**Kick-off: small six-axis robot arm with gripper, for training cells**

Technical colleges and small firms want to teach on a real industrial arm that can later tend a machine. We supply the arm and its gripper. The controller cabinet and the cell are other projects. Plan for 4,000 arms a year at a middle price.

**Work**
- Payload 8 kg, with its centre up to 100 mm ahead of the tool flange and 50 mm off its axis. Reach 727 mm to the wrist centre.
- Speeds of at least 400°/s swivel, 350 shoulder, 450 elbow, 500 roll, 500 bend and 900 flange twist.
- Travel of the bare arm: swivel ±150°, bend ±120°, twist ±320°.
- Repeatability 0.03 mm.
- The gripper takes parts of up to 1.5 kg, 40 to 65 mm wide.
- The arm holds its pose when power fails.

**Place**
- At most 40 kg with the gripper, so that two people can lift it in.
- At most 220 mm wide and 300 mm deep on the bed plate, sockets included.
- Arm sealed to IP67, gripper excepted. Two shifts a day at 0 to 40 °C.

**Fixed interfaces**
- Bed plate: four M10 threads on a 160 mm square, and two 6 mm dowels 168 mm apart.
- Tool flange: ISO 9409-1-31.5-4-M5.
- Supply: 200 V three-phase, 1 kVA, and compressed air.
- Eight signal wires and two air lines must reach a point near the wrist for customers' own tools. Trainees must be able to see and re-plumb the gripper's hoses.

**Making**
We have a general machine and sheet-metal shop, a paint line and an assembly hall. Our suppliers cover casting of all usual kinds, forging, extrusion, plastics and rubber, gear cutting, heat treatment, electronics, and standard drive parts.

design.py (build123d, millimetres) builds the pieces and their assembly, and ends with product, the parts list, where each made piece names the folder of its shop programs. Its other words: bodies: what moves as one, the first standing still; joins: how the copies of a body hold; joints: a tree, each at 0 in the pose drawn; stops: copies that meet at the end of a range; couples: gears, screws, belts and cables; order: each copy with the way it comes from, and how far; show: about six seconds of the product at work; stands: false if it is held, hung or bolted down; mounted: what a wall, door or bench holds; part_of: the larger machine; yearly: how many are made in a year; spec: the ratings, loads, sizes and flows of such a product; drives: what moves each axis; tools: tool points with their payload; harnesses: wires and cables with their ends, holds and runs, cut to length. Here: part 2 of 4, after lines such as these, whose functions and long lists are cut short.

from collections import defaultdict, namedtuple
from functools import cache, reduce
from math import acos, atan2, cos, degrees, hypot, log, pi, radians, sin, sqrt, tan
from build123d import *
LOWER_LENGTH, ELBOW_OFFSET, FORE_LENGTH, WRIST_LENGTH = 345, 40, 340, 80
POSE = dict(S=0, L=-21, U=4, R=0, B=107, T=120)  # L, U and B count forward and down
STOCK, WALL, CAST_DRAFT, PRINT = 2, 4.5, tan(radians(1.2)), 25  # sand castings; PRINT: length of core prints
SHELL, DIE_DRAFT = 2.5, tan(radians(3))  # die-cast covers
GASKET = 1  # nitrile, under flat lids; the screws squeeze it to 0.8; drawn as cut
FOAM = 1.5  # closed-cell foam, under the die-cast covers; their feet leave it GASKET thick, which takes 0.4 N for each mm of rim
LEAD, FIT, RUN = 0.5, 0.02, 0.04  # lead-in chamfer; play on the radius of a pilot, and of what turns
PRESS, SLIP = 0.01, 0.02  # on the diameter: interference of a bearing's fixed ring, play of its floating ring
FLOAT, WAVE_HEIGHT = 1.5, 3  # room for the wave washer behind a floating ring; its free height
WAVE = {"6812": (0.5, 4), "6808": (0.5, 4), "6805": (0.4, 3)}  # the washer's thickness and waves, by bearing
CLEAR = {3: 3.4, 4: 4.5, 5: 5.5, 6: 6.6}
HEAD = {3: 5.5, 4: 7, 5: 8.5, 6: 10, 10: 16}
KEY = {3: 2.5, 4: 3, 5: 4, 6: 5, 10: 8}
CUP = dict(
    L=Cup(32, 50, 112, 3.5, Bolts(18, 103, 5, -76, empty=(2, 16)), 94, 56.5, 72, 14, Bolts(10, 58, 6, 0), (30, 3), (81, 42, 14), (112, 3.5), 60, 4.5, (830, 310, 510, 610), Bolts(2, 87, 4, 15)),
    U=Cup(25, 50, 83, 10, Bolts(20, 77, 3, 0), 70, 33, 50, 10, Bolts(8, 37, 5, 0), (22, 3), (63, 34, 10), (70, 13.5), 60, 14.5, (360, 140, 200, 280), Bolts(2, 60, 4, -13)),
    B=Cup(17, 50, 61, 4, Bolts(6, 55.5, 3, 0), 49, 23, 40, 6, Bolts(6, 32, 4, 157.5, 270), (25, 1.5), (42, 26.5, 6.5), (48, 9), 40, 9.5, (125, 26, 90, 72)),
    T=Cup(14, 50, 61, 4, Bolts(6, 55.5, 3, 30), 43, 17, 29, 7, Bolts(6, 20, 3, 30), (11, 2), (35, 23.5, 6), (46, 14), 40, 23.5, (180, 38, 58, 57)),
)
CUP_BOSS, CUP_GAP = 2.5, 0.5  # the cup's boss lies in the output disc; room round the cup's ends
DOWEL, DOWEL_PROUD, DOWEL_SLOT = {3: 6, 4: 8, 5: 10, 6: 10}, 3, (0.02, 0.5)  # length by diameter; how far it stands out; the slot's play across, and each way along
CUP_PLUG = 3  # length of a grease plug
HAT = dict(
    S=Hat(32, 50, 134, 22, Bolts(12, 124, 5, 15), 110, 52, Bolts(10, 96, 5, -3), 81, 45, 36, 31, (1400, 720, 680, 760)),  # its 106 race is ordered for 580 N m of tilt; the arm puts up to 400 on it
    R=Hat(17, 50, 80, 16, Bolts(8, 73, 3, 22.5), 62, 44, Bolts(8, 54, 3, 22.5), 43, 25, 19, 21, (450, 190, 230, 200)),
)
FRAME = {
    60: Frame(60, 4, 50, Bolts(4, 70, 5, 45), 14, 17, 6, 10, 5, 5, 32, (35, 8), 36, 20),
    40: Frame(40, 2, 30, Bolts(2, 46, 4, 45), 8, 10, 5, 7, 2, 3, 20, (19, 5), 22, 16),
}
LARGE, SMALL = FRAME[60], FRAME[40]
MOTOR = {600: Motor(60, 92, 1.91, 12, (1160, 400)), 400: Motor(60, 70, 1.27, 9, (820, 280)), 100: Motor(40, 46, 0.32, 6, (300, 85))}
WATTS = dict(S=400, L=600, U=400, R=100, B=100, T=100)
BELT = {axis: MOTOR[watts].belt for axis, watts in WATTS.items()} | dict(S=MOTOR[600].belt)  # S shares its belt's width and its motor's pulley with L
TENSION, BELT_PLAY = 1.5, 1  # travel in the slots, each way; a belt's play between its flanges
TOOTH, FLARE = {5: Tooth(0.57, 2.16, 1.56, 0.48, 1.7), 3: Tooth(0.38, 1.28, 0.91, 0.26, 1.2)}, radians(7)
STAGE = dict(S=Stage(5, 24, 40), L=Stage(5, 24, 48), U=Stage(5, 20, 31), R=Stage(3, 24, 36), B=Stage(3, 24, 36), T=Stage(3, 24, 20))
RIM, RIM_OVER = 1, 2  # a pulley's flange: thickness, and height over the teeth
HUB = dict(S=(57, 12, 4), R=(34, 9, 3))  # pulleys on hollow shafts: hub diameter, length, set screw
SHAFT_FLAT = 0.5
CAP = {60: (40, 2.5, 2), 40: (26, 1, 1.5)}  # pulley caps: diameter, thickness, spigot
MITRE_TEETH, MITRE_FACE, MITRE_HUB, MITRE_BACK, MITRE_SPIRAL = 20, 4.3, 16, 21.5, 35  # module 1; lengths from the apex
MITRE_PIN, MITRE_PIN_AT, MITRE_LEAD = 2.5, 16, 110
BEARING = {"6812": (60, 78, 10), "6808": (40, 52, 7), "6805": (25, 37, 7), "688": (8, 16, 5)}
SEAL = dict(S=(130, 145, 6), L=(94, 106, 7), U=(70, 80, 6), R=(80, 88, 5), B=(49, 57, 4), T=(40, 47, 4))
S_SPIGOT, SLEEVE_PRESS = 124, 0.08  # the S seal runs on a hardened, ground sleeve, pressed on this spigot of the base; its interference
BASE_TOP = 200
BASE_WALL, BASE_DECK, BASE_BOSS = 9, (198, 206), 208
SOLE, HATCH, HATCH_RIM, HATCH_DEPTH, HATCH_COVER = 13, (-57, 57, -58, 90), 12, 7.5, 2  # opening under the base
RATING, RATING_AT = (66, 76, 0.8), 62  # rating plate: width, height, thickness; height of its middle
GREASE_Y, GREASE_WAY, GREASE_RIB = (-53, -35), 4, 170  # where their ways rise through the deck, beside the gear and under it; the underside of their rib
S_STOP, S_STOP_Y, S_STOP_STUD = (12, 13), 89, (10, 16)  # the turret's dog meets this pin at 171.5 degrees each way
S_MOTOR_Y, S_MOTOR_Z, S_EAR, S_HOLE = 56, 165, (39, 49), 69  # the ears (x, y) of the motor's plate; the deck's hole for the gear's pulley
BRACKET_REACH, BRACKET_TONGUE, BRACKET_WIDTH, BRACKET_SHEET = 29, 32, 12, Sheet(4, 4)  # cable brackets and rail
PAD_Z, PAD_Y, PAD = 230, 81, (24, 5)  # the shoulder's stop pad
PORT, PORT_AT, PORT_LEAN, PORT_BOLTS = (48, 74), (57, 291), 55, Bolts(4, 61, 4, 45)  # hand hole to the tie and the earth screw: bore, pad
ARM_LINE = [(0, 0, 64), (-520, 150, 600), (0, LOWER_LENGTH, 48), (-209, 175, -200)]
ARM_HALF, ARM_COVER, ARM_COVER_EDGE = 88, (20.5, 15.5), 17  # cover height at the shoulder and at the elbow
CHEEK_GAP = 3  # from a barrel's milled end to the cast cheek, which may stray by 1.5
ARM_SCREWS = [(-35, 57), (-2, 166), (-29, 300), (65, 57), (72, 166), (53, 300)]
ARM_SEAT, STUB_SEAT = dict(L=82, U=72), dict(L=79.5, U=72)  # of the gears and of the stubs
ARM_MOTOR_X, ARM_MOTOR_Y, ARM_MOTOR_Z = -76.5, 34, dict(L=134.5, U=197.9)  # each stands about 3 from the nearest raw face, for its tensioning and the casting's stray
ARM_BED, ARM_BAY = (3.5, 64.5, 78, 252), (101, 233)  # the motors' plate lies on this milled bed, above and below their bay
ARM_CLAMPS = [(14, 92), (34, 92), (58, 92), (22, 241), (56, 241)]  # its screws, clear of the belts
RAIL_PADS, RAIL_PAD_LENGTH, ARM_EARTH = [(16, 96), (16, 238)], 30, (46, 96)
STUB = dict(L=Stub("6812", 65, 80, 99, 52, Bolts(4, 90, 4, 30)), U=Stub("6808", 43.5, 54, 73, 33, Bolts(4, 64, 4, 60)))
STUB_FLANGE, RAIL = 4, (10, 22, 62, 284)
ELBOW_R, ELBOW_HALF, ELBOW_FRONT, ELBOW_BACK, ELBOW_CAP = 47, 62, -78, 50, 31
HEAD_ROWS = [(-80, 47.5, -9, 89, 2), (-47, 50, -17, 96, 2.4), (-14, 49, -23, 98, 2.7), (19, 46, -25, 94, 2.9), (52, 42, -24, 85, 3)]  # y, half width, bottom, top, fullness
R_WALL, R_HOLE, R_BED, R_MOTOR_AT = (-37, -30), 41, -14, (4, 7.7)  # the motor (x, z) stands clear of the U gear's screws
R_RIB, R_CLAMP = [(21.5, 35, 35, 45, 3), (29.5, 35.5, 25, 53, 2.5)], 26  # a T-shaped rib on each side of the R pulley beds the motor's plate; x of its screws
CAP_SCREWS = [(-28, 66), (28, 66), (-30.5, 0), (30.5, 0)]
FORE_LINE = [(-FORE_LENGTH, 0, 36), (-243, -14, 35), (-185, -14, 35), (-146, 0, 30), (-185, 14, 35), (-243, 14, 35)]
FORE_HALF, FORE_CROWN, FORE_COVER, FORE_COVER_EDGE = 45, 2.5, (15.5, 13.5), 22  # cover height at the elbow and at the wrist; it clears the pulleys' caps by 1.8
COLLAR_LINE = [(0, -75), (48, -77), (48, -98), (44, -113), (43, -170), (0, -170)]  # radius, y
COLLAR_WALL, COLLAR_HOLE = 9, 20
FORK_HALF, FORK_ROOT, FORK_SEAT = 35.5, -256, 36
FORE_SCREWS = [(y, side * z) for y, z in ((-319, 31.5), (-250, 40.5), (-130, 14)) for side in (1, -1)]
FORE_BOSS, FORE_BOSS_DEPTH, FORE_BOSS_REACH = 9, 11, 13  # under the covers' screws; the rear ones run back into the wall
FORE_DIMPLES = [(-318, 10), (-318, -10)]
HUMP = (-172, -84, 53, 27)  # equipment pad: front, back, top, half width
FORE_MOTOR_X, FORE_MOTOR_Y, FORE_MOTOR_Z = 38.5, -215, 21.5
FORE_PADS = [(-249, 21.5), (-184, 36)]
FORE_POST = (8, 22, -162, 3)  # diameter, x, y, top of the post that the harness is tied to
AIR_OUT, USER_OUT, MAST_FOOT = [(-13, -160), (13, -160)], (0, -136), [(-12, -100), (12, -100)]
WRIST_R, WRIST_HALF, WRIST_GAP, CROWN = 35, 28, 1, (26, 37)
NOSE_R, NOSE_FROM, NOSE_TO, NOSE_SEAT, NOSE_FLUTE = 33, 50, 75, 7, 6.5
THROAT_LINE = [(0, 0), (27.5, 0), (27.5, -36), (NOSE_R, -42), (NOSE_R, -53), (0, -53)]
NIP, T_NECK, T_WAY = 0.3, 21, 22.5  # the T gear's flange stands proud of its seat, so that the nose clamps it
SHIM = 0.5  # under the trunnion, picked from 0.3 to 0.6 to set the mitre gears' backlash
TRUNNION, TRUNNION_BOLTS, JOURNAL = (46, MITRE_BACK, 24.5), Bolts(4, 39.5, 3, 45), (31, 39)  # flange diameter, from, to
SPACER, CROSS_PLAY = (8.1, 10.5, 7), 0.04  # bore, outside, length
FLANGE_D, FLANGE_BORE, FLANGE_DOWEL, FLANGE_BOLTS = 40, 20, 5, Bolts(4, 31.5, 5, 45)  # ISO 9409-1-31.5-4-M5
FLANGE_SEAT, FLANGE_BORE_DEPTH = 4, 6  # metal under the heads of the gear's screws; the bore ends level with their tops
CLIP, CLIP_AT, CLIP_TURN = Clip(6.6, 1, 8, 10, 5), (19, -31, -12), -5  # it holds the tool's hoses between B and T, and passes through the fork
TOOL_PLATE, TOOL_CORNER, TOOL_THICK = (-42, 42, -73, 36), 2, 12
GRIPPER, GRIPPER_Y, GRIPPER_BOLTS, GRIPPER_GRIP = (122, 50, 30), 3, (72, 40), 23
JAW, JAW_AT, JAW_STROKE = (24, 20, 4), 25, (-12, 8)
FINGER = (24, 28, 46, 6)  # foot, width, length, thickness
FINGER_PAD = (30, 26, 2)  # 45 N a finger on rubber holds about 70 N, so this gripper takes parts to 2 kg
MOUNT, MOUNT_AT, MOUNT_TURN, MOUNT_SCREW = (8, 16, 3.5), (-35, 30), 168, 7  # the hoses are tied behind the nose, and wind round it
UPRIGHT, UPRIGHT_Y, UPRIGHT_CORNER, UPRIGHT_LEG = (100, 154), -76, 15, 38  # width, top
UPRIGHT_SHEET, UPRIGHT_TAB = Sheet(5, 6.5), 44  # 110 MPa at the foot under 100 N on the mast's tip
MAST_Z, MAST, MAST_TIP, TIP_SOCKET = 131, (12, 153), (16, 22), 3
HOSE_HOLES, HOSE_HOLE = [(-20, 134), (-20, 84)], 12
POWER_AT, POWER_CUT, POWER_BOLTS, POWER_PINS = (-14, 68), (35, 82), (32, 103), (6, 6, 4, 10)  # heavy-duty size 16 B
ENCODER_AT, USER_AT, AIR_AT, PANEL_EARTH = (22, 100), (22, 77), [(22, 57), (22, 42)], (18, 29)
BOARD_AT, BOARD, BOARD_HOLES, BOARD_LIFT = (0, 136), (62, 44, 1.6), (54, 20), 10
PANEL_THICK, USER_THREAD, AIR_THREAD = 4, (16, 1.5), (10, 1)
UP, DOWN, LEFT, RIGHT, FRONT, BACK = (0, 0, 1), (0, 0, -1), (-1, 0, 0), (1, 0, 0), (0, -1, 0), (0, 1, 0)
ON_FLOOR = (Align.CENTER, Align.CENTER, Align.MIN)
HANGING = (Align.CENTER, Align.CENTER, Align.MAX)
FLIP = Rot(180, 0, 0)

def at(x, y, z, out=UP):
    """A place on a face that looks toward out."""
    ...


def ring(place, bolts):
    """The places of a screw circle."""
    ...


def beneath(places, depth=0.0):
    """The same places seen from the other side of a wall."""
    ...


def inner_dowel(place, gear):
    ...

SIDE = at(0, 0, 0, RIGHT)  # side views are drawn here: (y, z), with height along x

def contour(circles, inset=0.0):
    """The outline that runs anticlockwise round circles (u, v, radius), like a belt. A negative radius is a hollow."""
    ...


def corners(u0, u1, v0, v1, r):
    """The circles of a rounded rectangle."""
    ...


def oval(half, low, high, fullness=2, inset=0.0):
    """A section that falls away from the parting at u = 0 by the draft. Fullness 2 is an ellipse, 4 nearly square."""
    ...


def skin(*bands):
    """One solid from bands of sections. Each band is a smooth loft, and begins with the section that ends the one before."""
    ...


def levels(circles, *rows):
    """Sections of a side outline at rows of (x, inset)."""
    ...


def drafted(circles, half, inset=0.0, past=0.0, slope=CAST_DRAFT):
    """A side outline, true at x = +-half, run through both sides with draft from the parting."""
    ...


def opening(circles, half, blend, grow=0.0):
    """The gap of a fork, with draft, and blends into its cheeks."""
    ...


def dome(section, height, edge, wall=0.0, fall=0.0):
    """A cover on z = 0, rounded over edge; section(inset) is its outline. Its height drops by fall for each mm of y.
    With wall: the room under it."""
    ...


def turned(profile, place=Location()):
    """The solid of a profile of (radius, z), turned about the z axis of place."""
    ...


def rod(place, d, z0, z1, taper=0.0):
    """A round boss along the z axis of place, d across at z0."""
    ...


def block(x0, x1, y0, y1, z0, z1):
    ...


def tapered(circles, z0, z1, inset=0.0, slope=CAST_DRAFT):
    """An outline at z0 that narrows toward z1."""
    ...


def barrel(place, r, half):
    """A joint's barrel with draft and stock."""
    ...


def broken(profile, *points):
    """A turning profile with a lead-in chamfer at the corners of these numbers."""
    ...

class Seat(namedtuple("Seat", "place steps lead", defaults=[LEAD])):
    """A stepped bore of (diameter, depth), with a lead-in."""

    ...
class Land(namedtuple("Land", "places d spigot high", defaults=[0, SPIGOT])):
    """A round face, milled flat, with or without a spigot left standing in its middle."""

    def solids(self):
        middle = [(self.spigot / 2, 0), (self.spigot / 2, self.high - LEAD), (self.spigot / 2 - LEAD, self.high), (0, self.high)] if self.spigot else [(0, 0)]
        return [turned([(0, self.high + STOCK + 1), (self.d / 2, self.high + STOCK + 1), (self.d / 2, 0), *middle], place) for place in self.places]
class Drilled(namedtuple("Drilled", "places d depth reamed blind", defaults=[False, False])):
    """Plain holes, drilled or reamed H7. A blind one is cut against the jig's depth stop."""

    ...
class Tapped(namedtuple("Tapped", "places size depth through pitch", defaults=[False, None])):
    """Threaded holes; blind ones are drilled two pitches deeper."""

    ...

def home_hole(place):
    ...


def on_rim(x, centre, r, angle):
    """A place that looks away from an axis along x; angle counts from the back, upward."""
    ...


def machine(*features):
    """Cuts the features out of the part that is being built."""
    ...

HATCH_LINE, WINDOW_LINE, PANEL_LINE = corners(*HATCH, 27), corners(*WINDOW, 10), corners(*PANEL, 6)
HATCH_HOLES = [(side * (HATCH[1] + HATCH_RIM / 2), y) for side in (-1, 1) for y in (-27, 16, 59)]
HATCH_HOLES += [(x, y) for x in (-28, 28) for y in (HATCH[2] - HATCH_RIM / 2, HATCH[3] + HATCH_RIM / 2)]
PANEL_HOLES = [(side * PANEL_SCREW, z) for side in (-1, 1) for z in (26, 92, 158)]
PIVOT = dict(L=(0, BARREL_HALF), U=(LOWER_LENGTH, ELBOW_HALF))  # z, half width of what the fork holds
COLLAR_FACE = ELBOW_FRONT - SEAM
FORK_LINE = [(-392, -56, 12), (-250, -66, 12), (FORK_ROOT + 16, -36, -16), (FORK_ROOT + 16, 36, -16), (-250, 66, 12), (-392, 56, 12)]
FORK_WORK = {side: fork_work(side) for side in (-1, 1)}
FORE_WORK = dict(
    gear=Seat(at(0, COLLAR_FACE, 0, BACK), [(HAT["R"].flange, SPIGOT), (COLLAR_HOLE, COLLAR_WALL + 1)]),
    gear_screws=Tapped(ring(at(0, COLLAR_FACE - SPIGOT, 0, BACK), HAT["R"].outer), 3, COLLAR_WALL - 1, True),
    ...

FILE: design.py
def crowned(inset, past):
    """The forearm's outline run through both sides, bulging toward the parting."""
    rows = [(x, inset - FORE_CROWN * (1 - 0.45 * x / FORE_HALF - 0.55 * (x / FORE_HALF) ** 2)) for x in (0, (FORE_HALF + past) / 2, FORE_HALF + past)]
    return skin(levels(FORE_LINE, *[(-x, i) for x, i in rows[::-1]]), levels(FORE_LINE, *rows))


@cache
def forearm_form():
    with BuildPart() as form:
        add(crowned(0, STOCK))
        add(turned(COLLAR_LINE, at(0, 0, 0, BACK) * Rot(0, 0, -90)))
        add(drafted(corners(HUMP[0], HUMP[1], 10, HUMP[2] + 1.5, 4), HUMP[3], slope=DIE_DRAFT))
    return form.part


@cache
def forearm_cores():
    axis, mouth = at(0, -FORE_LENGTH, 0, RIGHT), COLLAR_FACE - COLLAR_WALL
    rear_boss = corners(-FORE_BOSS / 2, FORE_BOSS_REACH, -FORE_BOSS / 2, FORE_BOSS / 2, 4)
    with BuildPart() as core:
        add(crowned(WALL, PRINT))
        add(opening(FORK_LINE, FORK_HALF, 8, WALL - 1), mode=Mode.SUBTRACT)
        add(turned([(0, mouth), (40, mouth), (42, mouth - 2), (42, -98), (38, -113), (38, -168), (0, -168)], at(0, 0, 0, BACK) * Rot(0, 0, -90)))
        add(drafted(corners(HUMP[0] + WALL, mouth - 3, 10, HUMP[2] - 7, 3), HUMP[3] - WALL))
        add(rod(at(*FORE_POST[1:]), FORE_POST[0], 0, -42, -CAST_DRAFT), mode=Mode.SUBTRACT)
        add(FORE_WORK["earth"].places[0] * tapered(corners(-5.5, 5.5, -11, 5.5, 5), 1.5, -14, slope=0), mode=Mode.SUBTRACT)
        for work in FORK_WORK.values():
            front, rear = work["pads"].places
            add([rod(place, 12, 1.5, -16) for place in (front, rear, rear * Pos(0, 7))], mode=Mode.SUBTRACT)
            add([rod(place, FORE_BOSS, STOCK - 0.5, -FORE_BOSS_DEPTH) for place in work["cover"].places[:-2]], mode=Mode.SUBTRACT)
            add([place * tapered(rear_boss, STOCK - 0.5, -FORE_BOSS_DEPTH, slope=0) for place in work["cover"].places[-2:]], mode=Mode.SUBTRACT)
            add(rod(work["bore"].place, CUP["B"].body - 2 * STOCK, 4, WRIST_HALF + WRIST_GAP - STOCK - FORK_SEAT))
    with BuildPart() as gap:
        add(opening(FORK_LINE, FORK_HALF, 8))
        add([rod(axis, 2 * WRIST_R, side * (WRIST_HALF + WRIST_GAP - STOCK), side * (FORK_HALF + 1)) for side in (-1, 1)], mode=Mode.SUBTRACT)
    return [core.part, gap.part]


def make_forearm():
    with BuildPart() as forearm:
        add(forearm_form())
        for core in forearm_cores():
            add(core, mode=Mode.SUBTRACT)
        add(block(-100, 100, -400, COLLAR_FACE, -100, 100), mode=Mode.INTERSECT)
        add([block(x, x + 10, -400, -112, -100, 100) for x in (FORE_HALF, -FORE_HALF - 10)], mode=Mode.SUBTRACT)
        add(block(-50, 50, HUMP[0] - 3, 0, HUMP[2], 100), mode=Mode.SUBTRACT)
        machine(*FORK_WORK[-1].values(), *FORK_WORK[1].values(), *FORE_WORK.values())
    return forearm.part


# ================================================================ wrist body
B_OUTPUT = at(CUP["B"].length - FORK_SEAT, 0, 0, LEFT)
TRUNNION_SEAT, WRIST_FACE = at(TRUNNION[1] - SHIM, 0, 0, RIGHT), NOSE_FROM - NIP
B_GRIP = TRUNNION_SEAT.position.X - B_OUTPUT.position.X - 4.2  # the B gear's screws pass right through, with their heads under the shim
GREASE_PORTS = [at(0, 0, CROWN[1]), at(4, WRIST_R, 0, BACK)]  # inlet and outlet of the mitre gears' chamber
WRIST_WORK = dict(
    seal=Seat(at(-WRIST_HALF, 0, 0, LEFT), [SEAL["B"][1:]]),
    output=Land([B_OUTPUT], CUP["B"].body + 2),
    output_screws=Drilled(ring(B_OUTPUT, CUP["B"].inner), CLEAR[CUP["B"].inner.size], B_GRIP + 0.5),
    output_heads=Land(beneath(ring(B_OUTPUT, CUP["B"].inner), B_GRIP), 8, high=3),
    output_dowel=Drilled([inner_dowel(B_OUTPUT, CUP["B"])], CUP["B"].inner.size, 5.5, True),
    chamber=Seat(at(WRIST_HALF, 0, 0, RIGHT), [(TRUNNION[0], WRIST_HALF - TRUNNION_SEAT.position.X), (CUP["B"].pilot[0], WRIST_HALF - B_OUTPUT.position.X + 1)]),
    pilot=Seat(B_OUTPUT, [(CUP["B"].pilot[0], 1)]),
    trunnion=Tapped(ring(TRUNNION_SEAT, TRUNNION_BOLTS), 3, 8),
    gear=Seat(at(0, 0, -WRIST_FACE, DOWN), [(CUP["T"].flange, CUP["T"].thick - NIP), (CUP["T"].cover[0] + 1, CUP["T"].cover[1] + 0.5), (T_WAY, WRIST_FACE - 7)]),
    nose=Tapped(ring(at(0, 0, CUP["T"].thick - NOSE_FROM, DOWN), CUP["T"].outer), 3, 6),
    grease=Tapped(GREASE_PORTS, 6, 8),
    grease_way=Drilled(GREASE_PORTS, GREASE_WAY, CROWN[1] - 11),
    home=home_hole(on_rim(8 - WRIST_HALF, (0, 0), WRIST_R + 0.5, 180)),
    clip_land=Land([at(*CLIP_AT, FRONT)], 8),
    clip=Tapped([at(*CLIP_AT, FRONT)], 3, 6),
)


@cache
def wrist_form():
    with BuildPart() as form:
        add(barrel(SIDE, WRIST_R, WRIST_HALF))
        add(turned(THROAT_LINE, Rot(0, 0, 90)))
        add(drafted(corners(-60, 60, -NOSE_FROM - STOCK, 60, 5), NOSE_R, past=5), mode=Mode.INTERSECT)
        add(turned([(0, 20), (CROWN[0] / 2 + 2, 20), (CROWN[0] / 2, CROWN[1] - 0.4), (0, CROWN[1])]))
    return form.part


@cache
def wrist_cores():
    pocket, floor = SEAL["B"][1] / 2 - STOCK, B_OUTPUT.position.X - 2.5
    chamber, mouth = CUP["B"].pilot[0] / 2 - STOCK, TRUNNION[0] / 2 - STOCK
    return [turned([(0, -WRIST_HALF - PRINT), (pocket - 1, -WRIST_HALF - PRINT), (pocket, -WRIST_HALF - 1), (pocket, floor - 1), (pocket - 1, floor), (chamber, floor),
                    (chamber, TRUNNION[1] + STOCK), (mouth, TRUNNION[1] + STOCK), (mouth - 1, WRIST_HALF + PRINT), (0, WRIST_HALF + PRINT)], SIDE)]


def make_wrist_body():
    with BuildPart() as wrist:
        add(wrist_form())
        add(wrist_cores(), mode=Mode.SUBTRACT)
        add(block(-50, 50, -50, 50, -WRIST_FACE, 50), mode=Mode.INTERSECT)
        machine(Land([WRIST_WORK[end].place for end in ("seal", "chamber")], 2 * WRIST_R + 2), *WRIST_WORK.values())
    return wrist.part


# ================================================================ die-cast covers: z = 0 is the face on the gasket
Cover = namedtuple("Cover", "outside room bosses recesses feet gate")
GATE = 2  # height of the flat on the rim where the die's gate is trimmed
COVER_SEAT = {4: 4, 3: 3}  # metal under the screw's head
COVER_FOOT = {4: 7.2, 3: 6.2}  # a bare foot under each screw passes the gasket and lands on the casting: it sets the squeeze and earths the cover


def cover_bodies(section, height, edge, fall, screws, size, gate):
    """The outside, the room, the screw bosses, the recesses, the feet and the gate's flat (x, y, width) of a cover."""
    seat, well, (x, y, width) = COVER_SEAT[size], HEAD[size] / 2 + 0.5, gate
    wide = well + height * DIE_DRAFT
    recess = [(0, -1), (CLEAR[size] / 2, -1), (CLEAR[size] / 2, 0), (CLEAR[size] / 2 + 0.15, seat), (well, seat), (wide, seat + height), (0, seat + height)]
    boss = [(0, -2), (well + 1.7, -2), (wide + 2, seat + height), (0, seat + height)]
    foot = [(CLEAR[size] / 2, 0), (CLEAR[size] / 2 + 0.1, -GASKET), (COVER_FOOT[size] / 2 - 0.1, -GASKET), (COVER_FOOT[size] / 2, 0)]
    return Cover(dome(section, height, edge, fall=fall), dome(section, height, edge, SHELL, fall),
                 *([turned(profile, Pos(*spot)) for spot in screws] for profile in (boss, recess, foot)), block(x - GATE, x, y - width / 2, y + width / 2, 0, GATE))


@cache
def arm_cover_bodies():
    y, z, r = ARM_LINE[1]
    return cover_bodies(lambda inset: contour(ARM_LINE, inset), ARM_COVER[0], ARM_COVER_EDGE, (ARM_COVER[0] - ARM_COVER[1]) / LOWER_LENGTH, ARM_SCREWS, 4, (y + r, z, 36))


FORE_COVER_LINE = [(z, -y, r) for y, z, r in FORE_LINE]  # the cover lies along its own y
FORE_COVER_SCREWS = [(z, -y) for y, z in FORE_SCREWS]


@cache
def forearm_cover_bodies():
    fall, ((x, y0, r), (_, y1, _)) = (FORE_COVER[0] - FORE_COVER[1]) / FORE_LENGTH, FORE_COVER_LINE[-2:]
    cover = cover_bodies(lambda inset: contour(FORE_COVER_LINE, inset), FORE_COVER[0], FORE_COVER_EDGE, fall, FORE_COVER_SCREWS, 3, (x + r, (y0 + y1) / 2, 24))
    return cover._replace(recesses=cover.recesses + [rod(Pos(z, -y, FORE_COVER[0] + fall * y), 8, -0.8, 2, -0.5) for y, z in FORE_DIMPLES])


def elbow_cap_line(inset):
    return oval(*HEAD_ROWS[-1][1:], inset)


@cache
def elbow_cover_bodies():
    _, half, low, high, _ = HEAD_ROWS[-1]
    return cover_bodies(elbow_cap_line, ELBOW_CAP, 12, 0.08, CAP_SCREWS, 3, (half, (low + high) / 2, 16))


def hollow_cover(bodies):
    with BuildPart() as room:
        add(bodies.room)
        add(bodies.bosses, mode=Mode.SUBTRACT)
    with BuildPart() as cover:
        add(bodies.outside)
        add(room.part, mode=Mode.SUBTRACT)
        add(bodies.recesses, mode=Mode.SUBTRACT)
        add([*bodies.feet, bodies.gate])
    return cover.part


@cache
def make_arm_cover_right():
    return hollow_cover(arm_cover_bodies())


def make_arm_cover_left():
    with BuildPart() as cover:
        mirror(make_arm_cover_right(), Plane.YZ)
    return cover.part


def make_forearm_cover():
    return hollow_cover(forearm_cover_bodies())


def make_elbow_cover():
    return hollow_cover(elbow_cover_bodies())


# ================================================================ flat pieces: an outline with round holes, slots and a window
Flat = namedtuple("Flat", "outline thick holes slots window", defaults=[(), (), None])  # holes (u, v, d); slots (u, v, width, angle)


def spots(bolts, u=0.0, v=0.0):
    return [(place.position.X, place.position.Y) for place in ring(Pos(u, v), bolts)]


def grid(centre, pitch):
    return [(centre[0] + a * pitch[0] / 2, centre[1] + b * pitch[1] / 2) for a in (-1, 1) for b in (-1, 1)]


def gasket(outline, window, screws, hole, thick=GASKET):
    """A band between two outlines, with an eye round each screw."""
    with BuildSketch() as free:
        add(Face(window))
        with Locations(*screws):
            Circle(hole / 2 + 3.1, mode=Mode.SUBTRACT)
    return Flat(outline, thick, [(*spot, hole) for spot in screws], window=free.sketch.face().outer_wire())


@cache
def flat(name):
    """The outline, thickness and cut-outs of each flat piece."""
    if name == "arm gasket":
        return gasket(contour(ARM_LINE, 0.1), contour(ARM_LINE, WALL), ARM_SCREWS, COVER_FOOT[4], FOAM)
    if name == "forearm gasket":
        return gasket(contour(FORE_COVER_LINE, 0.3), contour(FORE_COVER_LINE, WALL), FORE_COVER_SCREWS, COVER_FOOT[3], FOAM)
    if name == "elbow gasket":
        return gasket(elbow_cap_line(0.3), elbow_cap_line(WALL), CAP_SCREWS, COVER_FOOT[3], FOAM)
    if name == "connector gasket":
        return gasket(contour(PANEL_LINE), contour(WINDOW_LINE), PANEL_HOLES, CLEAR[4])
    if name == "bottom gasket":
        return gasket(contour(HATCH_LINE, 0.5 - HATCH_RIM), contour(HATCH_LINE), HATCH_HOLES, CLEAR[4])
    if name == "turret gasket":
        return gasket(Wire.make_circle(PORT[1] / 2), Wire.make_circle(PORT[0] / 2), spots(PORT_BOLTS), CLEAR[4])
    if name == "turret cover":
        return Flat(Wire.make_circle(PORT[1] / 2), HATCH_COVER, [(*spot, CLEAR[4]) for spot in spots(PORT_BOLTS)])
    if name == "trunnion shim":
        return Flat(Wire.make_circle(TRUNNION[0] / 2 - 0.2), SHIM, [(0, 0, CUP["B"].pilot[0]), *((*spot, CLEAR[3]) for spot in spots(TRUNNION_BOLTS))])
    if name == "finger pad":
        return Flat(contour(corners(0, FINGER_PAD[0], -FINGER_PAD[1] / 2, FINGER_PAD[1] / 2, 2)), FINGER_PAD[2])
    if name == "bottom cover":
        return Flat(contour(HATCH_LINE, 0.5 - HATCH_RIM), HATCH_COVER, [(*spot, CLEAR[4]) for spot in HATCH_HOLES])
    if name == "connector plate":
        cut = Pos(*POWER_AT) * contour(corners(-POWER_CUT[0] / 2, POWER_CUT[0] / 2, -POWER_CUT[1] / 2, POWER_CUT[1] / 2, 3))
        return Flat(contour(PANEL_LINE), PANEL_THICK, [(*spot, CLEAR[4]) for spot in PANEL_HOLES], window=cut)
    if name == "rating plate":
        return Flat(contour(corners(-RATING[0] / 2, RATING[0] / 2, -RATING[1] / 2, RATING[1] / 2, 2)), RATING[2])
    if name == "cable rail":
        return Flat(contour(corners(*RAIL, 3)), BRACKET_SHEET.thick, [(*spot, CLEAR[4]) for spot in RAIL_PADS])
    if name == "S motor plate":
        x, y = S_EAR[0], S_MOTOR_Y - S_EAR[1]
        outline = [(-25, -25, 7), (25, -25, 7), (x, y, 11), (25, 25, 7), (-25, 25, 7), (-x, y, 11)]
        holes = [(0, 0, LARGE.pilot + 0.4), *((*spot, CLEAR[5]) for spot in spots(LARGE.bolts))]
        return Flat(contour(outline), LARGE.plate, holes, [(side * x, y, CLEAR[5], 90) for side in (-1, 1)])
    if name == "R motor plate":  # its two wings pass the cable tube and lie on the housing's ribs
        outline = [(-16, -16, 5.5), (16, -16, 5.5), (25, -2, -3.5), (26.5, 8, 4.5), (27, 41, 4), (18, 41, 4), (8, 27.5, -6), (-16, 27.5, -6),
                   (-26, 41, 4), (-31, 41, 4), (-31, 24, 4), (-32.5, 15, -3.5), (-23.5, 0, 5.5)]
        holes = [(0, 0, SMALL.pilot + 0.4), *((-v, u, CLEAR[4]) for u, v in spots(SMALL.bolts))]
        return Flat(contour(outline), SMALL.plate, holes, [(side * R_CLAMP - R_MOTOR_AT[0], ELBOW_OFFSET - R_MOTOR_AT[1], CLEAR[4], 90) for side in (-1, 1)])
    if name == "arm motor plate":  # seen from the left: (y, -z). The plate slides to tension the U belt, then the L motor slides on it
        outline = corners(ARM_BED[0] + 0.3, ARM_BED[1] - 0.3, TENSION - ARM_BED[3], -TENSION - ARM_BED[2], 8)
        seats = {axis: [(ARM_MOTOR_Y, -z, LARGE.pilot + 0.4), *((*spot, CLEAR[5]) for spot in spots(LARGE.bolts, ARM_MOTOR_Y, -z))] for axis, z in ARM_MOTOR_Z.items()}
        return Flat(contour(outline), LARGE.plate, seats["U"], [(*hole, 90) for hole in seats["L"] + [(y, -z, CLEAR[4]) for y, z in ARM_CLAMPS]])
    if name == "wrist motor plate":
        ears = [(y - FORE_MOTOR_Y, z - FORE_MOTOR_Z) for y, z in FORE_PADS]
        outline = [(-18, -16, 5), (18, -16, 5), (*ears[1], 5.5), (18, 16, 5), (-18, 16, 5), (*ears[0], 5.5)]
        slots = [(0, 0, SMALL.pilot + 0.4, 0), *((-v, u, CLEAR[4], 0) for u, v in spots(SMALL.bolts))]
        return Flat(contour(outline), SMALL.plate, [(*ear, CLEAR[4]) for ear in ears], slots)


def flat_piece(name, *features):
    shape = flat(name)
    with BuildPart() as piece:
        with BuildSketch():
            add(Face(shape.outline))
            if shape.window:
                add(Face(shape.window), mode=Mode.SUBTRACT)
            for u, v, d in shape.holes:
                with Locations((u, v)):
                    Circle(d / 2, mode=Mode.SUBTRACT)
            for u, v, width, angle in shape.slots:
                with Locations((u, v)):
                    SlotCenterToCenter(2 * TENSION, width, rotation=angle, mode=Mode.SUBTRACT)
        extrude(amount=shape.thick, dir=UP)
        machine(*features)
    return piece.part


def make_arm_gasket():
    return flat_piece("arm gasket")


def make_forearm_gasket():
    return flat_piece("forearm gasket")


def make_elbow_gasket():
    return flat_piece("elbow gasket")


def make_connector_gasket():
    return flat_piece("connector gasket")


def make_bottom_gasket():
    return flat_piece("bottom gasket")


def make_bottom_cover():
    return flat_piece("bottom cover")


def make_turret_gasket():
    return flat_piece("turret gasket")


def make_turret_cover():
    return flat_piece("turret cover")


def make_trunnion_shim():
    return flat_piece("trunnion shim")


def make_finger_pad():
    return flat_piece("finger pad")


PANEL_WORK = [
    Tapped([at(*spot, PANEL_THICK) for spot in grid(BOARD_AT, BOARD_HOLES)], 3, PANEL_THICK, True),
    Tapped([at(*spot, PANEL_THICK) for spot in (*grid(POWER_AT, POWER_BOLTS), PANEL_EARTH)], 4, PANEL_THICK, True),
    Tapped([at(*spot, PANEL_THICK) for spot in AIR_AT], AIR_THREAD[0], PANEL_THICK, True, AIR_THREAD[1]),
    Tapped([at(*spot, PANEL_THICK) for spot in (ENCODER_AT, USER_AT)], USER_THREAD[0], PANEL_THICK, True, USER_THREAD[1]),
]


def make_connector_plate():
    return flat_piece("connector plate", *PANEL_WORK)


def make_rating_plate():
    return flat_piece("rating plate")


def make_cable_rail():
    return flat_piece("cable rail")


def make_s_motor_plate():
    return flat_piece("S motor plate")


def make_r_motor_plate():
    return flat_piece("R motor plate")


def make_arm_motor_plate():
    return flat_piece("arm motor plate")


def make_wrist_motor_plate():
    return flat_piece("wrist motor plate")


def make_junction_board():
    with BuildPart() as board:
        Box(*BOARD, align=ON_FLOOR)
        with GridLocations(*BOARD_HOLES, 2, 2):
            Hole(1.6)
    return board.part


# ================================================================ bent sheet
def angle_section(foot, leg, sheet):
    """An L in (y, z): its foot runs from y = -foot to the heel at the origin, its leg rises there."""
    thick, radius = sheet
    with BuildSketch(Plane.YZ) as section:
        Polygon((-foot, 0), (0, 0), (0, leg), (-thick, leg), (-thick, thick), (-foot, thick), align=None)
        fillet(section.vertices().sort_by_distance((-thick, thick))[0], radius)
        fillet(section.vertices().sort_by_distance((0, 0))[0], radius + thick)
    return section.sketch


def make_cable_bracket():
    with BuildPart() as bracket:
        extrude(angle_section(BRACKET_REACH + BRACKET_WIDTH / 2, BRACKET_TONGUE, BRACKET_SHEET), BRACKET_WIDTH / 2, both=True)
        with Locations((0, -BRACKET_REACH, 0)):
            Hole(CLEAR[4] / 2)
    return bracket.part


HEEL = (0, UPRIGHT_Y + UPRIGHT_SHEET.thick, HUMP[2])  # the upright plate's origin, in the forearm
UPRIGHT_FOOT = HEEL[1] - MAST_FOOT[0][1] + 10
UPRIGHT_RELIEF = UPRIGHT_SHEET.radius + 1.5 * UPRIGHT_SHEET.thick  # height of the slots beside the bend
UPRIGHT_HOLES = [(0, MAST_Z - HEEL[2], CLEAR[6]), *((x, z - HEEL[2], HOSE_HOLE) for x, z in HOSE_HOLES)]


def upright_edge():
    """The right half of the upright plate's outline, from the relief beside its foot to the top."""
    half, top, tab, leg = UPRIGHT[0] / 2, UPRIGHT[1] - HEEL[2], UPRIGHT_TAB / 2, UPRIGHT_LEG - HEEL[2]
    slot = tab + UPRIGHT_SHEET.thick
    return [(tab, UPRIGHT_RELIEF), (slot, UPRIGHT_RELIEF), (slot, -1), (half - 10, leg), (half, leg), (half, top - UPRIGHT_CORNER), (half - UPRIGHT_CORNER, top)]


def make_upright_plate():
    edge = upright_edge()
    with BuildPart() as plate:
        with BuildSketch(Plane.XZ):
            Polygon(*edge, *((-x, z) for x, z in edge[::-1]), align=None)
            for x, z, d in UPRIGHT_HOLES:
                with Locations((x, z)):
                    Circle(d / 2, mode=Mode.SUBTRACT)
        extrude(amount=UPRIGHT_SHEET.thick, dir=FRONT)
        extrude(angle_section(UPRIGHT_FOOT, UPRIGHT_RELIEF, UPRIGHT_SHEET), UPRIGHT_TAB / 2, both=True)
        with Locations(*((x, y - HEEL[1]) for x, y in MAST_FOOT)):
            Hole(CLEAR[5] / 2)
    return plate.part


# ================================================================ turned pieces; a profile runs up the outside and down the bore
def stub_profile(axis):
    stub, (journal, _, width) = STUB[axis], BEARING[STUB[axis].bearing]
    shoulder, bore, pilot = PIVOT[axis][1] - STUB_SEAT[axis], stub.bore / 2, stub.pilot / 2 - FIT
    end, journal, cheek = shoulder - width, (journal + PRESS) / 2, shoulder + CHEEK_GAP
    return broken([(journal, end), (journal, shoulder), (stub.shoulder / 2, shoulder), (stub.shoulder / 2, cheek), (pilot, cheek), (pilot, 0), (stub.flange / 2, 0),
                   (stub.flange / 2, STUB_FLANGE), (bore + 6, STUB_FLANGE), (bore + 1.8, STUB_FLANGE - 1.8), (bore, STUB_FLANGE - 6), (bore, end + 1.5), (bore + 1.5, end)], 0, 4, 7)


def stub_holes(axis):
    return Drilled(ring(at(0, 0, STUB_FLANGE), STUB[axis].bolts), CLEAR[4], STUB_FLANGE)


def turned_piece(profile, *features):
    with BuildPart() as piece:
        with BuildSketch(Plane.XZ):
            Polygon(*profile, align=None)
        revolve(axis=Axis.Z)
        machine(*features)
    return piece.part


def make_shoulder_stub():
    return turned_piece(stub_profile("L"), stub_holes("L"))


def make_elbow_stub():
    return turned_piece(stub_profile("U"), stub_holes("U"))


TRUNNION_HOLES = Drilled(ring(at(0, 0, TRUNNION[2] - TRUNNION[1]), TRUNNION_BOLTS), CLEAR[3], TRUNNION[2] - TRUNNION[1])

def trunnion_profile():
    flange, journal, (_, seat, width) = TRUNNION[0] / 2 - FIT, (BEARING["6805"][0] + PRESS) / 2, BEARING["688"]
    thick, shoulder, end = (x - TRUNNION[1] for x in (TRUNNION[2], *JOURNAL))
    seat, web = seat - PRESS, width + SPACER[2] - CROSS_PLAY
    return broken([(flange, 0), (flange, thick), (journal + 1.5, thick), (journal + 1.5, shoulder), (journal, shoulder), (journal, end), (seat / 2, end),
                   (seat / 2, web), (seat / 2 - 1, web), (seat / 2 - 1, width), (seat / 2, width), (seat / 2, 0)], 0, 5, 6, 11)


def make_wrist_trunnion():
    return turned_piece(trunnion_profile(), TRUNNION_HOLES)


HOLDER_HOLES = Drilled(ring(at(0, 0, CUP["B"].thick), CUP["B"].outer), CLEAR[3], CUP["B"].thick)


def holder_profile():
    gear, (_, seat, width) = CUP["B"], BEARING["6805"]
    end, lip, pilot = WRIST_HALF + WRIST_GAP - FORK_SEAT, JOURNAL[0] + width + FLOAT - FORK_SEAT, gear.body / 2 - FIT
    seat = (seat + SLIP) / 2
    return broken([(pilot, end), (pilot, 0), (gear.flange / 2, 0), (gear.flange / 2, gear.thick), (seat + 4, gear.thick), (seat + 4, lip + 2), (seat - 2.5, lip + 2),
                   (seat - 2.5, lip), (seat, lip), (seat, end)], 0, 3, 9)


def make_bearing_holder():
    return turned_piece(holder_profile(), HOLDER_HOLES)


SHAFT_TIP = 8  # the mitre gears' shafts end this far from the apex
CROSS_PULLEY = FORE_MOTOR_X + SMALL.reach - JOURNAL[1]


def shaft_end(watts):
    """How far a shaft reaches into its pulley: it stops short of the cap's spigot."""
    return RIM + MOTOR[watts].belt + BELT_PLAY - CAP[MOTOR[watts].frame][2] - 0.5


def pin_hole(d, z):
    """The cross hole for a mitre gear's pin."""
    return Drilled([at(d / 2, 0, z, RIGHT)], MITRE_PIN, d)


CROSS_END, CROSS_HOLE = CROSS_PULLEY + shaft_end(WATTS["T"]), pin_hole(SMALL.shaft, MITRE_PIN_AT - JOURNAL[1])
CROSS_THREAD = Tapped([at(0, 0, CROSS_END)], 3, 6)
CROSS_KEY, KEY_DEPTH, FLAT_LENGTH = (5, 2, 2), 1.2, 6  # DIN 6885 A 2 x 2
CROSS_KEY_PLACE = at(SMALL.shaft / 2 - KEY_DEPTH, 0, (CROSS_PULLEY + CROSS_END) / 2, RIGHT) * Rot(0, 0, 90)


def cross_shaft_profile():
    r, tip = SMALL.shaft / 2 - 0.005, SHAFT_TIP - JOURNAL[1]
    return broken([(r, tip), (r, CROSS_END), (0, CROSS_END), (0, tip)], 0, 1)


def spacer_profile():
    bore, outside, length = SPACER
    return [(outside / 2, 0), (outside / 2, length), (bore / 2, length), (bore / 2, 0)]


def make_shaft_spacer():
    return turned_piece(spacer_profile())


def seal_sleeve_profile(stock=0.0):
    """The sleeve, with stock for grinding on its bore and its track. A 20 degree cone leads the lip on."""
    bore, track, width, slope = (S_SPIGOT - SLEEVE_PRESS) / 2, SEAL["S"][0] / 2, BASE_BOSS - BASE_TOP, tan(radians(20))
    return [(track + stock, 0), (track + stock, width - 2 - stock / slope), (track - 2 * slope, width), (bore - stock, width), (bore - stock, LEAD + stock), (bore + LEAD, 0)]


def make_s_seal_sleeve():
    return turned_piece(seal_sleeve_profile())


def shaft_flat(d, z):
    """What is milled off a shaft for a set screw."""
    return block(d / 2 - SHAFT_FLAT, d, -d, d, z - FLAT_LENGTH / 2, z + FLAT_LENGTH / 2)


def make_key():
    with BuildPart() as key:
        with BuildSketch():
            SlotOverall(*CROSS_KEY[:2])
        extrude(amount=CROSS_KEY[2])
    return key.part


def make_cross_shaft():
    with BuildPart() as shaft:
        add(turned_piece(cross_shaft_profile(), CROSS_THREAD, CROSS_HOLE))
        add(CROSS_KEY_PLACE * make_key(), mode=Mode.SUBTRACT)
    return shaft.part


NOSE_HOLES = Drilled(ring(at(0, 0, NOSE_SEAT), CUP["T"].outer), CLEAR[3], NOSE_SEAT)
NOSE_HOME = home_hole(Rot(0, 0, -POSE["T"]) * at(26.5, 0, NOSE_TO - NOSE_FROM))  # its mate is the flange's dowel hole


def nose_profile():
    length, bore, (_, seat, width) = NOSE_TO - NOSE_FROM, CUP["T"].body / 2, SEAL["T"]
    return broken([(NOSE_R, 0), (NOSE_R, length - 6), (NOSE_R - 1, length - 2.5), (NOSE_R - 3.5, length), (seat / 2, length),
                   (seat / 2, length - width), (bore, length - width), (bore, 0)], 0, 4, 7)


def make_wrist_nose():
    with BuildPart() as nose:
        add(turned_piece(nose_profile(), NOSE_HOLES, NOSE_HOME))
        with BuildSketch(Plane.XY.offset(NOSE_SEAT)):
            with PolarLocations(CUP["T"].outer.circle / 2 + 5, CUP["T"].outer.count, CUP["T"].outer.start):
                SlotCenterToCenter(10, NOSE_FLUTE)
        extrude(amount=NOSE_TO - NOSE_FROM, mode=Mode.SUBTRACT)
    return nose.part


FLANGE_LENGTH = WRIST_LENGTH - NOSE_FROM - CUP["T"].length
FLANGE_WORK = dict(
    centre=Seat(at(0, 0, FLANGE_LENGTH), [(FLANGE_BORE, FLANGE_BORE_DEPTH)]),
    heads=Land(ring(at(0, 0, FLANGE_SEAT), CUP["T"].inner), 6, high=FLANGE_LENGTH - FLANGE_SEAT),
    screws=Drilled(ring(at(0, 0, FLANGE_SEAT), CUP["T"].inner), CLEAR[3], FLANGE_SEAT),
    tool=Tapped(ring(at(0, 0, FLANGE_LENGTH), FLANGE_BOLTS), 5, 9),
    dowel=Drilled([at(FLANGE_BOLTS.circle / 2, 0, FLANGE_LENGTH)], FLANGE_DOWEL, 6, True),
    gear_dowel=Drilled([inner_dowel(FLIP, CUP["T"])], CUP["T"].inner.size, 3.5, reamed=True, blind=True),
)


def flange_profile():
    pilot, r = CUP["T"].pilot[0] / 2, FLANGE_D / 2
    return broken([(r, 0), (r, FLANGE_LENGTH), (pilot, FLANGE_LENGTH), (pilot, 0)], 0, 1, 3)


def make_tool_flange():
    return turned_piece(flange_profile(), *FLANGE_WORK.values())


TUBE_LIP = (3.5, 2)  # a cable tube's flange: how far it stands over the gear's bore, thickness
TUBE_WALL, TUBE_TAPER, TUBE_GAP = 1.2, dict(S=1.5, R=1.3), 0.5
TUBE_ROOT, TUBE_GATE = 0.6, 1  # the fillet under the flange; room round the flange for what is left of its gate


def tube_profile(axis):
    gear = HAT[axis]
    r, lip, end = gear.bore / 2 - TUBE_GAP, gear.bore / 2 + TUBE_LIP[0], -gear.length - gear.tail - 2
    tip = r - TUBE_TAPER[axis]
    return [(tip, end), (r, -TUBE_LIP[1]), (lip, -TUBE_LIP[1]), (lip, 0), (r - TUBE_WALL, 0), (tip - TUBE_WALL, end)]


def cable_tube(axis):
    profile = tube_profile(axis)
    with BuildPart() as tube:
        with BuildSketch(Plane.XZ) as section:
            Polygon(*profile, align=None)
            for corner, radius in ((profile[1], TUBE_ROOT), (profile[4], TUBE_ROOT + TUBE_WALL)):
                fillet(section.vertices().sort_by_distance(corner)[0], radius)
        revolve(axis=Axis.Z)
    return tube.part


def make_s_cable_tube():
    return cable_tube("S")


def make_r_cable_tube():
    return cable_tube("R")


def cap_profile(frame):
    (d, thick, spigot), r, size = CAP[frame], FRAME[frame].shaft / 2 - 0.1, FRAME[frame].end_screw
    hole, sink = CLEAR[size] / 2, 1.12 * size  # countersink for ISO 10642
    return broken([(r, -spigot), (r, 0), (d / 2, 0), (d / 2, thick), (sink, thick), (hole, thick - sink + hole), (hole, -spigot)], 0, 3)


def make_large_pulley_cap():
    return turned_piece(cap_profile(60))


def make_small_pulley_cap():
    return turned_piece(cap_profile(40))


MAST_THREADS = [Tapped([at(0, 0, 0, DOWN)], 6, 12), Tapped([at(0, 0, MAST[1])], 4, 8)]


def make_hose_mast():
    with BuildPart() as mast:
        Cylinder(MAST[0] / 2, MAST[1], align=ON_FLOOR)
        machine(*MAST_THREADS)
    return mast.part


def mast_tip_profile():
    r, length, socket = MAST_TIP[0] / 2, MAST_TIP[1], MAST[0] / 2 + 0.1
    hole, sink = CLEAR[4] / 2, 1.12 * 4  # countersink for ISO 10642
    return broken([(r, 0), (r, length - 2), (r - 2, length), (sink, length), (hole, length - sink + hole), (hole, TIP_SOCKET), (socket, TIP_SOCKET), (socket, 0)], 0, 7)


def make_mast_tip():
    return turned_piece(mast_tip_profile())


# ================================================================ pulleys
# The flange stands on z = 0 and the teeth rise from it. Those on hollow shafts have a hub below, with two set screws.
Pulley = namedtuple("Pulley", "pitch teeth face bore key hub")


def pulley_sizes(axis, end):
    """The pulley at the motor's or the gear's end of an axis's belt."""
    stage, frame, hub = STAGE[axis], FRAME[MOTOR[WATTS[axis]].frame], HUB.get(axis) if end == "gear" else None
    return Pulley(stage.pitch, getattr(stage, end), BELT[axis] + BELT_PLAY, HAT[axis].shaft if hub else frame.shaft, frame.key, hub)


PULLEY = {"Large pulley": pulley_sizes("U", "motor"), "Wide pulley": pulley_sizes("L", "motor"), "Small pulley": pulley_sizes("B", "motor"),
          **{f"{axis} pulley": pulley_sizes(axis, "gear") for axis in STAGE}}
KEYWAY = {5: 2.3, 2: 1}  # depth in the hub, DIN 6885


def tip_radius(pitch, teeth):
    return pitch * teeth / (2 * pi) - TOOTH[pitch].under


def pulley_profile(wheel):
    tip, bore, top = tip_radius(wheel.pitch, wheel.teeth), wheel.bore / 2, RIM + wheel.face
    bottom = -wheel.hub[1] if wheel.hub else 0
    hub = [(wheel.hub[0] / 2, bottom), (wheel.hub[0] / 2, 0)] if wheel.hub else []
    profile = [*hub, (tip + RIM_OVER, 0), (tip + RIM_OVER, RIM), (tip, RIM), (tip, top), (bore, top), (bore, bottom)]
    return broken(profile, len(profile) - 1)


def hub_screws(wheel):
    d, length, size = wheel.hub
    return Tapped([at(d / 2, 0, -length / 2, RIGHT), at(0, d / 2, -length / 2, BACK)], size, (d - wheel.bore) / 2 + 0.5, True)


def groove_line(wheel):
    """The circles of the groove on +x: a tip radius, the root, and the next tip radius; the flanks between them flare."""
    tooth, tip = TOOTH[wheel.pitch], tip_radius(wheel.pitch, wheel.teeth)
    half = (tooth.root + tooth.tip) / cos(FLARE)
    crest = sqrt((tip - tooth.tip) ** 2 - half**2)
    return [(crest, -half, tooth.tip), (tip - tooth.depth + tooth.root, 0, -tooth.root), (crest, half, tooth.tip)]


def tooth_line(wheel):
    turns = [2 * pi * k / wheel.teeth for k in range(wheel.teeth)]
    return [(u * cos(t) - v * sin(t), u * sin(t) + v * cos(t), r) for t in turns for u, v, r in groove_line(wheel)]


def pulley(name):
    wheel = PULLEY[name]
    with BuildPart() as piece:
        add(turned_piece(pulley_profile(wheel)))
        with BuildSketch(Plane.XY.offset(RIM)):
            Circle(tip_radius(wheel.pitch, wheel.teeth) + 1)
        extrude(amount=wheel.face, mode=Mode.SUBTRACT)
        with BuildSketch(Plane.XY.offset(RIM)):
            add(Face(contour(tooth_line(wheel))))
            Circle(wheel.bore / 2, mode=Mode.SUBTRACT)
        extrude(amount=wheel.face)
        if wheel.hub:
            machine(hub_screws(wheel))
        else:
            add(block(0, wheel.bore / 2 + KEYWAY[wheel.key], -wheel.key / 2, wheel.key / 2, 0, RIM + wheel.face), mode=Mode.SUBTRACT)
    return piece.part


def make_large_pulley():
    return pulley("Large pulley")


def make_wide_pulley():
    return pulley("Wide pulley")


def make_l_pulley():
    return pulley("L pulley")


def make_u_pulley():
    return pulley("U pulley")


def make_small_pulley():
    return pulley("Small pulley")


def make_b_pulley():
    return pulley("B pulley")


def make_t_pulley():
    return pulley("T pulley")


def make_s_pulley():
    return pulley("S pulley")


def make_r_pulley():
    return pulley("R pulley")


# ================================================================ tool
TOOL_SEAT, TOOL_PILOT, TOOL_DOWEL = 6, 5, (5, 10)  # metal under the heads of the flange screws; height of the pilot; the dowel's pressed and whole length
MOUNT_PLACE = Pos(*MOUNT_AT) * Rot(0, 0, MOUNT_TURN)
TOOL_WORK = dict(
    heads=Land(ring(at(0, 0, -TOOL_SEAT, DOWN), FLANGE_BOLTS), 10, high=TOOL_THICK - TOOL_SEAT),
    screws=Drilled(ring(at(0, 0, -TOOL_SEAT, DOWN), FLANGE_BOLTS), CLEAR[5], TOOL_SEAT),
    gripper=Tapped([at(*spot, -TOOL_THICK, DOWN) for spot in grid((0, GRIPPER_Y), GRIPPER_BOLTS)], 4, 8.2),
    dowel=Drilled([at(FLANGE_BOLTS.circle / 2, 0, 0)], FLANGE_DOWEL, TOOL_DOWEL[0] + 0.5, True),
    mount=Tapped([MOUNT_PLACE * Pos(0, MOUNT_SCREW)], 3, 6),
)
JAW_SCREWS = (-7, 1)
FINGER_HOLES = Drilled([at(x, 0, 0) for x in JAW_SCREWS], CLEAR[4], FINGER[3])


def make_tool_plate():
    """Its pilot alone centres it in the flange's bore; the flatted dowel clocks it."""
    r = FLANGE_BORE / 2 - FIT
    with BuildPart() as plate:
        extrude(Face(contour(corners(*TOOL_PLATE, TOOL_CORNER))), TOOL_THICK, DOWN)
        add(turned(broken([(0, -1), (r, -1), (r, TOOL_PILOT), (0, TOOL_PILOT)], 2)))
        machine(*TOOL_WORK.values())
    return plate.part


def finger_section():
    foot, _, length, thick = FINGER
    heel = JAW[0] / 2
    return [(heel - foot, 0), (heel - foot, -thick), (heel - thick, -thick), (heel - thick, -length), (heel, -length), (heel, 0)]


def make_finger():
    with BuildPart() as finger:
        with BuildSketch(Plane.XZ):
            Polygon(*finger_section(), align=None)
        extrude(amount=FINGER[1] / 2, both=True)
        machine(FINGER_HOLES)
    return finger.part


# ================================================================ bought: standard parts
def hexagon(across, z0, z1, mode=Mode.ADD):
    """Adds a hexagon to the part that is being built, or sinks one into it."""
    points = [(across / sqrt(3) * cos(k * pi / 3), across / sqrt(3) * sin(k * pi / 3), z0) for k in range(6)]
    extrude(Face(Wire.make_polygon(points)), z1 - z0, UP, mode=mode)


def sleeve(inside, outside, z0, z1):
    return turned_piece([(outside / 2, z0), (outside / 2, z1), (inside / 2, z1), (inside / 2, z0)])


def make_screw(size, length):
    r, head, edge = size / 2, HEAD[size] / 2, size / 10
    with BuildPart() as screw:
        add(turned([(0, -length), (r - edge, -length), (r, edge - length), (r, 0), (head, 0), (head, size - edge), (head - edge, size), (0, size)]))
        hexagon(KEY[size], 0.45 * size, size, Mode.SUBTRACT)
    return screw.part


def make_button_screw(size, length):
    r, head, top, edge = size / 2, 0.95 * size, 0.55 * size, size / 10
    with BuildPart() as screw:
        add(turned([(0, -length), (r - edge, -length), (r, edge - length), (r, 0), (head, 0), (head, 0.15 * top), (0.9 * head, 0.4 * top), (0.4 * head, top), (0, top)]))
        hexagon((size + 1) / 2, 0.2 * size, top, Mode.SUBTRACT)
    return screw.part


def make_sunk_screw(size, length):
    with BuildPart() as screw:
        add(turned([(0, -length), (size / 2, -length), (size / 2, -0.62 * size), (1.12 * size, 0), (0, 0)]))
        hexagon(round(0.6 * size), -0.4 * size, 0, Mode.SUBTRACT)
    return screw.part


def make_set_screw(size, length):
    with BuildPart() as screw:
        Cylinder(size / 2, length, align=HANGING)
        chamfer(screw.edges().sort_by(Axis.Z)[0], 0.12 * size)
        hexagon(size / 2, -size / 2, 0, Mode.SUBTRACT)
    return screw.part


def make_pin(d, length):
    with BuildPart() as pin:
        Cylinder(d / 2, length, align=ON_FLOOR)
        chamfer(pin.edges().filter_by(GeomType.CIRCLE), LEAD)
    return pin.part


def make_dowel():
    """The tool plate's locating pin: its shank is pressed in, and flats leave its slip end free along x."""
    r, (pressed, length) = FLANGE_DOWEL / 2, TOOL_DOWEL
    with BuildPart() as pin:
        add(turned(broken([(0, 0), (r, 0), (r, pressed), (r - 0.01, pressed), (r - 0.01, length), (0, length)], 1, 4)))
        add([block(x, x + 1, -r, r, pressed, length + 1) for x in (r - 0.7, -r - 0.3)], mode=Mode.SUBTRACT)
    return pin.part


def make_bearing(name, outer):
    """One ring of a ball bearing; the balls are drawn as a ridge on the outer ring."""
    bore, outside, width = BEARING[name]
    r, groove = bore / 2 + 0.16 * (outside - bore) + RUN * outer, 0.05 * (outside - bore)
    edge = (outside if outer else bore) / 2
    race = [(r, 0), (r, width / 2 - groove), (r - groove, width / 2), (r, width / 2 + groove), (r, width)]
    if outer:
        land = outside / 2 - 0.16 * (outside - bore)
        race = [(land, 0), (land, 0.3), (r, 0.3), *race[1:-1], (r, width - 0.3), (land, width - 0.3), (land, width)]
    return turned_piece(broken([(edge, 0), *race, (edge, width)], 0, len(race) + 1))


def make_wave_washer(name):
    """It bears on the outer ring of that bearing, and is drawn 0.2 into it."""
    (thick, waves), r = WAVE[name], BEARING[name][1] / 2
    turns, rise = [2 * pi * k / (8 * waves) for k in range(8 * waves)], (FLOAT + 0.2 - thick) / 2
    edges = [Edge.make_spline([(s * cos(t), s * sin(t), rise * (1 - cos(waves * t))) for t in turns], periodic=True) for s in (r - 1.8, r - 0.2)]
    return Solid.extrude(Face.make_surface_from_curves(*edges), (0, 0, thick))


def make_seal(axis):
    """A radial lip seal; its back lies on z = 0."""
    shaft, outside, width = SEAL[axis]
    r, case = shaft / 2, outside / 2
    return turned_piece([(case, -width), (case, 0), (r + 0.5, 0), (r + FIT, 1 - width), (r + 1.2, 1 - width), (r + 1.4, -1.2), (case - 1.2, -1.2), (case - 1.2, -width)])


def make_stop_pad():
    with BuildPart() as pad:
        Cylinder(PAD[0] / 2, PAD[1], align=ON_FLOOR)
        fillet(pad.edges().sort_by(Axis.Z)[-1], 2)
        Cylinder(2.5, 6, align=HANGING)
    return pad.part


def make_stop_pin():
    with BuildPart() as pin:
        Cylinder(S_STOP[0] / 2, S_STOP[1], align=ON_FLOOR)
        chamfer(pin.edges().sort_by(Axis.Z)[-1], LEAD)
        Cylinder(S_STOP_STUD[0] / 2, S_STOP_STUD[1], align=HANGING)
        hexagon(4, S_STOP[1] - 4, S_STOP[1], Mode.SUBTRACT)
    return pin.part


def make_grommet():
    r, back = HOSE_HOLE / 2, -UPRIGHT_SHEET.thick
    return turned_piece([(r + 1.5, back - 1), (r + 1.5, back), (r, back), (r, 0), (r + 1.5, 0), (r + 1.5, 1), (r - 1.5, 1), (r - 1.5, back - 1)])


def make_tie_mount():
    """The tie passes under a bridge at the origin."""
    with BuildPart() as mount:
        with BuildSketch():
            with Locations((0, MOUNT_SCREW / 2)):
                RectangleRounded(*MOUNT[:2], 1.5)
        extrude(amount=MOUNT[2])
        Box(MOUNT[0], 3.2, 1.6, align=ON_FLOOR, mode=Mode.SUBTRACT)
        with Locations((0, MOUNT_SCREW, MOUNT[2])):
            CounterSinkHole(CLEAR[3] / 2, 1.12 * 3, counter_sink_angle=90)
    return mount.part


def make_hose_clip():
    """A P-clip with its screw at the origin and its loop along y; the two tabs are drawn as one"""
    outside = CLIP.bore / 2 + CLIP.thick
    with BuildPart() as clip:
        with BuildSketch(Plane.XZ):
            with Locations((CLIP.reach, 0)):
                Rectangle(CLIP.reach + CLIP.width / 2, 2 * CLIP.thick, align=(Align.MAX, Align.MIN))
            with Locations((CLIP.reach, outside)):
                Circle(outside)
                Circle(CLIP.bore / 2, mode=Mode.SUBTRACT)
        extrude(amount=CLIP.width / 2, both=True)
        Hole(CLEAR[3] / 2)
    return clip.part


def make_belt(axis):
    """The belt's back, from the gear's pulley at the origin to the motor's on +x; its teeth are not drawn."""
    stage = STAGE[axis]
    wheels = [(0, 0, tip_radius(stage.pitch, stage.gear) + FIT), (SPAN[axis], 0, tip_radius(stage.pitch, stage.motor) + FIT)]
    with BuildPart() as belt:
        extrude(Face(contour(wheels, -TOOTH[stage.pitch].back), [contour(wheels)]), BELT[axis], UP)
    return belt.part


def make_mitre_gear(hand):
    """Spiral mitre gear with its apex at the origin and a gap's heel on +x; the flanks are involutes on the back cone."""
    pitch, lean, pressure = MITRE_TEETH / 2, sqrt(0.5), radians(20)
    cone = pitch / lean
    toe = 1 - MITRE_FACE / cone
    flank = []
    for height in (-1.25, -0.8, -0.4, 0, 0.4, 0.8, 1.2):
        roll = acos(min(1, cone * cos(pressure) / (cone + height)))
        half = (pi / 4 + 0.04) / cone + tan(roll) - roll - tan(pressure) + pressure
        flank.append(((cone + height) * cos(half) - cone, (cone + height) * sin(half)))
    outline = [Vector(pitch + h * lean, w, pitch - h * lean) for h, w in flank + [(h, -w) for h, w in flank[::-1]]]
    sizes = [toe - 0.05 + (1.1 - toe) * k / 4 for k in range(5)]
    gap = Solid.make_loft([Rot(0, 0, hand * degrees(tan(radians(MITRE_SPIRAL)) / lean * log(size))) * Wire.make_polygon([point * size for point in outline]) for size in sizes])
    tip, root, bore = (pitch + lean, pitch - lean), (pitch - 2 * lean, pitch + 2 * lean), SMALL.shaft / 2
    with BuildPart() as gear:
        add(turned([(bore, root[1] * toe), (root[0] * toe, root[1] * toe), (tip[0] * toe, tip[1] * toe), tip, root, (MITRE_HUB / 2, root[1]),
                    (MITRE_HUB / 2, MITRE_BACK - 1), (bore + 1, MITRE_BACK - 1), (bore + 1, MITRE_BACK), (bore, MITRE_BACK)], Rot(0, 0, 189)))
        with PolarLocations(0, MITRE_TEETH):
            add(gap, mode=Mode.SUBTRACT)
        machine(pin_hole(MITRE_HUB, MITRE_PIN_AT))
    return gear.part


# ================================================================ bought: strain wave gear units
def keyed_end(watts, shoulder):
    """Adds a shaft end for a pulley to the part that is being built."""
    frame = FRAME[MOTOR[watts].frame]
    r, top = frame.shaft / 2, shoulder + shaft_end(watts)
    add(turned(broken([(0, shoulder), (r - 0.005, shoulder), (r - 0.005, top), (0, top)], 2)))
    add(block(r - 1, r + KEYWAY[frame.key] - 0.2, 0.01 - frame.key / 2, frame.key / 2 - 0.01, shoulder + LEAD, top - LEAD))
    machine(end_thread(watts, shoulder))


def end_thread(watts, shoulder):
    size = FRAME[MOTOR[watts].frame].end_screw
    return Tapped([at(0, 0, shoulder + shaft_end(watts))], size, 2 * size, True)


def race(r, z0, z1):
    """The track of a crossed roller bearing, upward; the rollers are drawn as a ridge on the outer ring."""
    middle, half = (z0 + z1) / 2, (z1 - z0) / 4
    return [(r, z0), (r, middle - half), (r - half, middle), (r, middle + half), (r, z1)]


def cup_threads(gear):
    return Tapped(beneath(ring(at(0, 0, 0), gear.inner), gear.length), gear.inner.size, gear.disc - 0.2, True)


def cup_levels(gear):
    """The heights of the output disc's back, of the teeth's inner end and of the cup's mouth."""
    back = gear.disc - gear.length
    mouth = back - CUP_BOSS + gear.cup[1]
    return back, mouth - gear.cup[2], mouth


def cup_ports(gear):
    """The threads in which the grease plugs seat, and the narrower ways under them."""
    places = ring(at(0, 0, gear.cover[1]), gear.ports)
    return Tapped(places, gear.ports.size, CUP_PLUG, True), Drilled(places, gear.ports.size / 2, gear.cover[1] - cup_levels(gear)[2])


class DowelSlot(namedtuple("DowelSlot", "place d outward", defaults=[DOWEL_SLOT[1]])):
    """The radial slot for the dowel at place; in a flange it runs out at the rim."""

    def solids(self):
        play, inward = DOWEL_SLOT
        with BuildSketch() as slot:
            with Locations(((self.outward - inward) / 2, 0)):
                SlotCenterToCenter(self.outward + inward, self.d + play)
        return [self.place * Solid.extrude(slot.sketch.face(), (0, 0, DOWEL_PROUD + 1))]
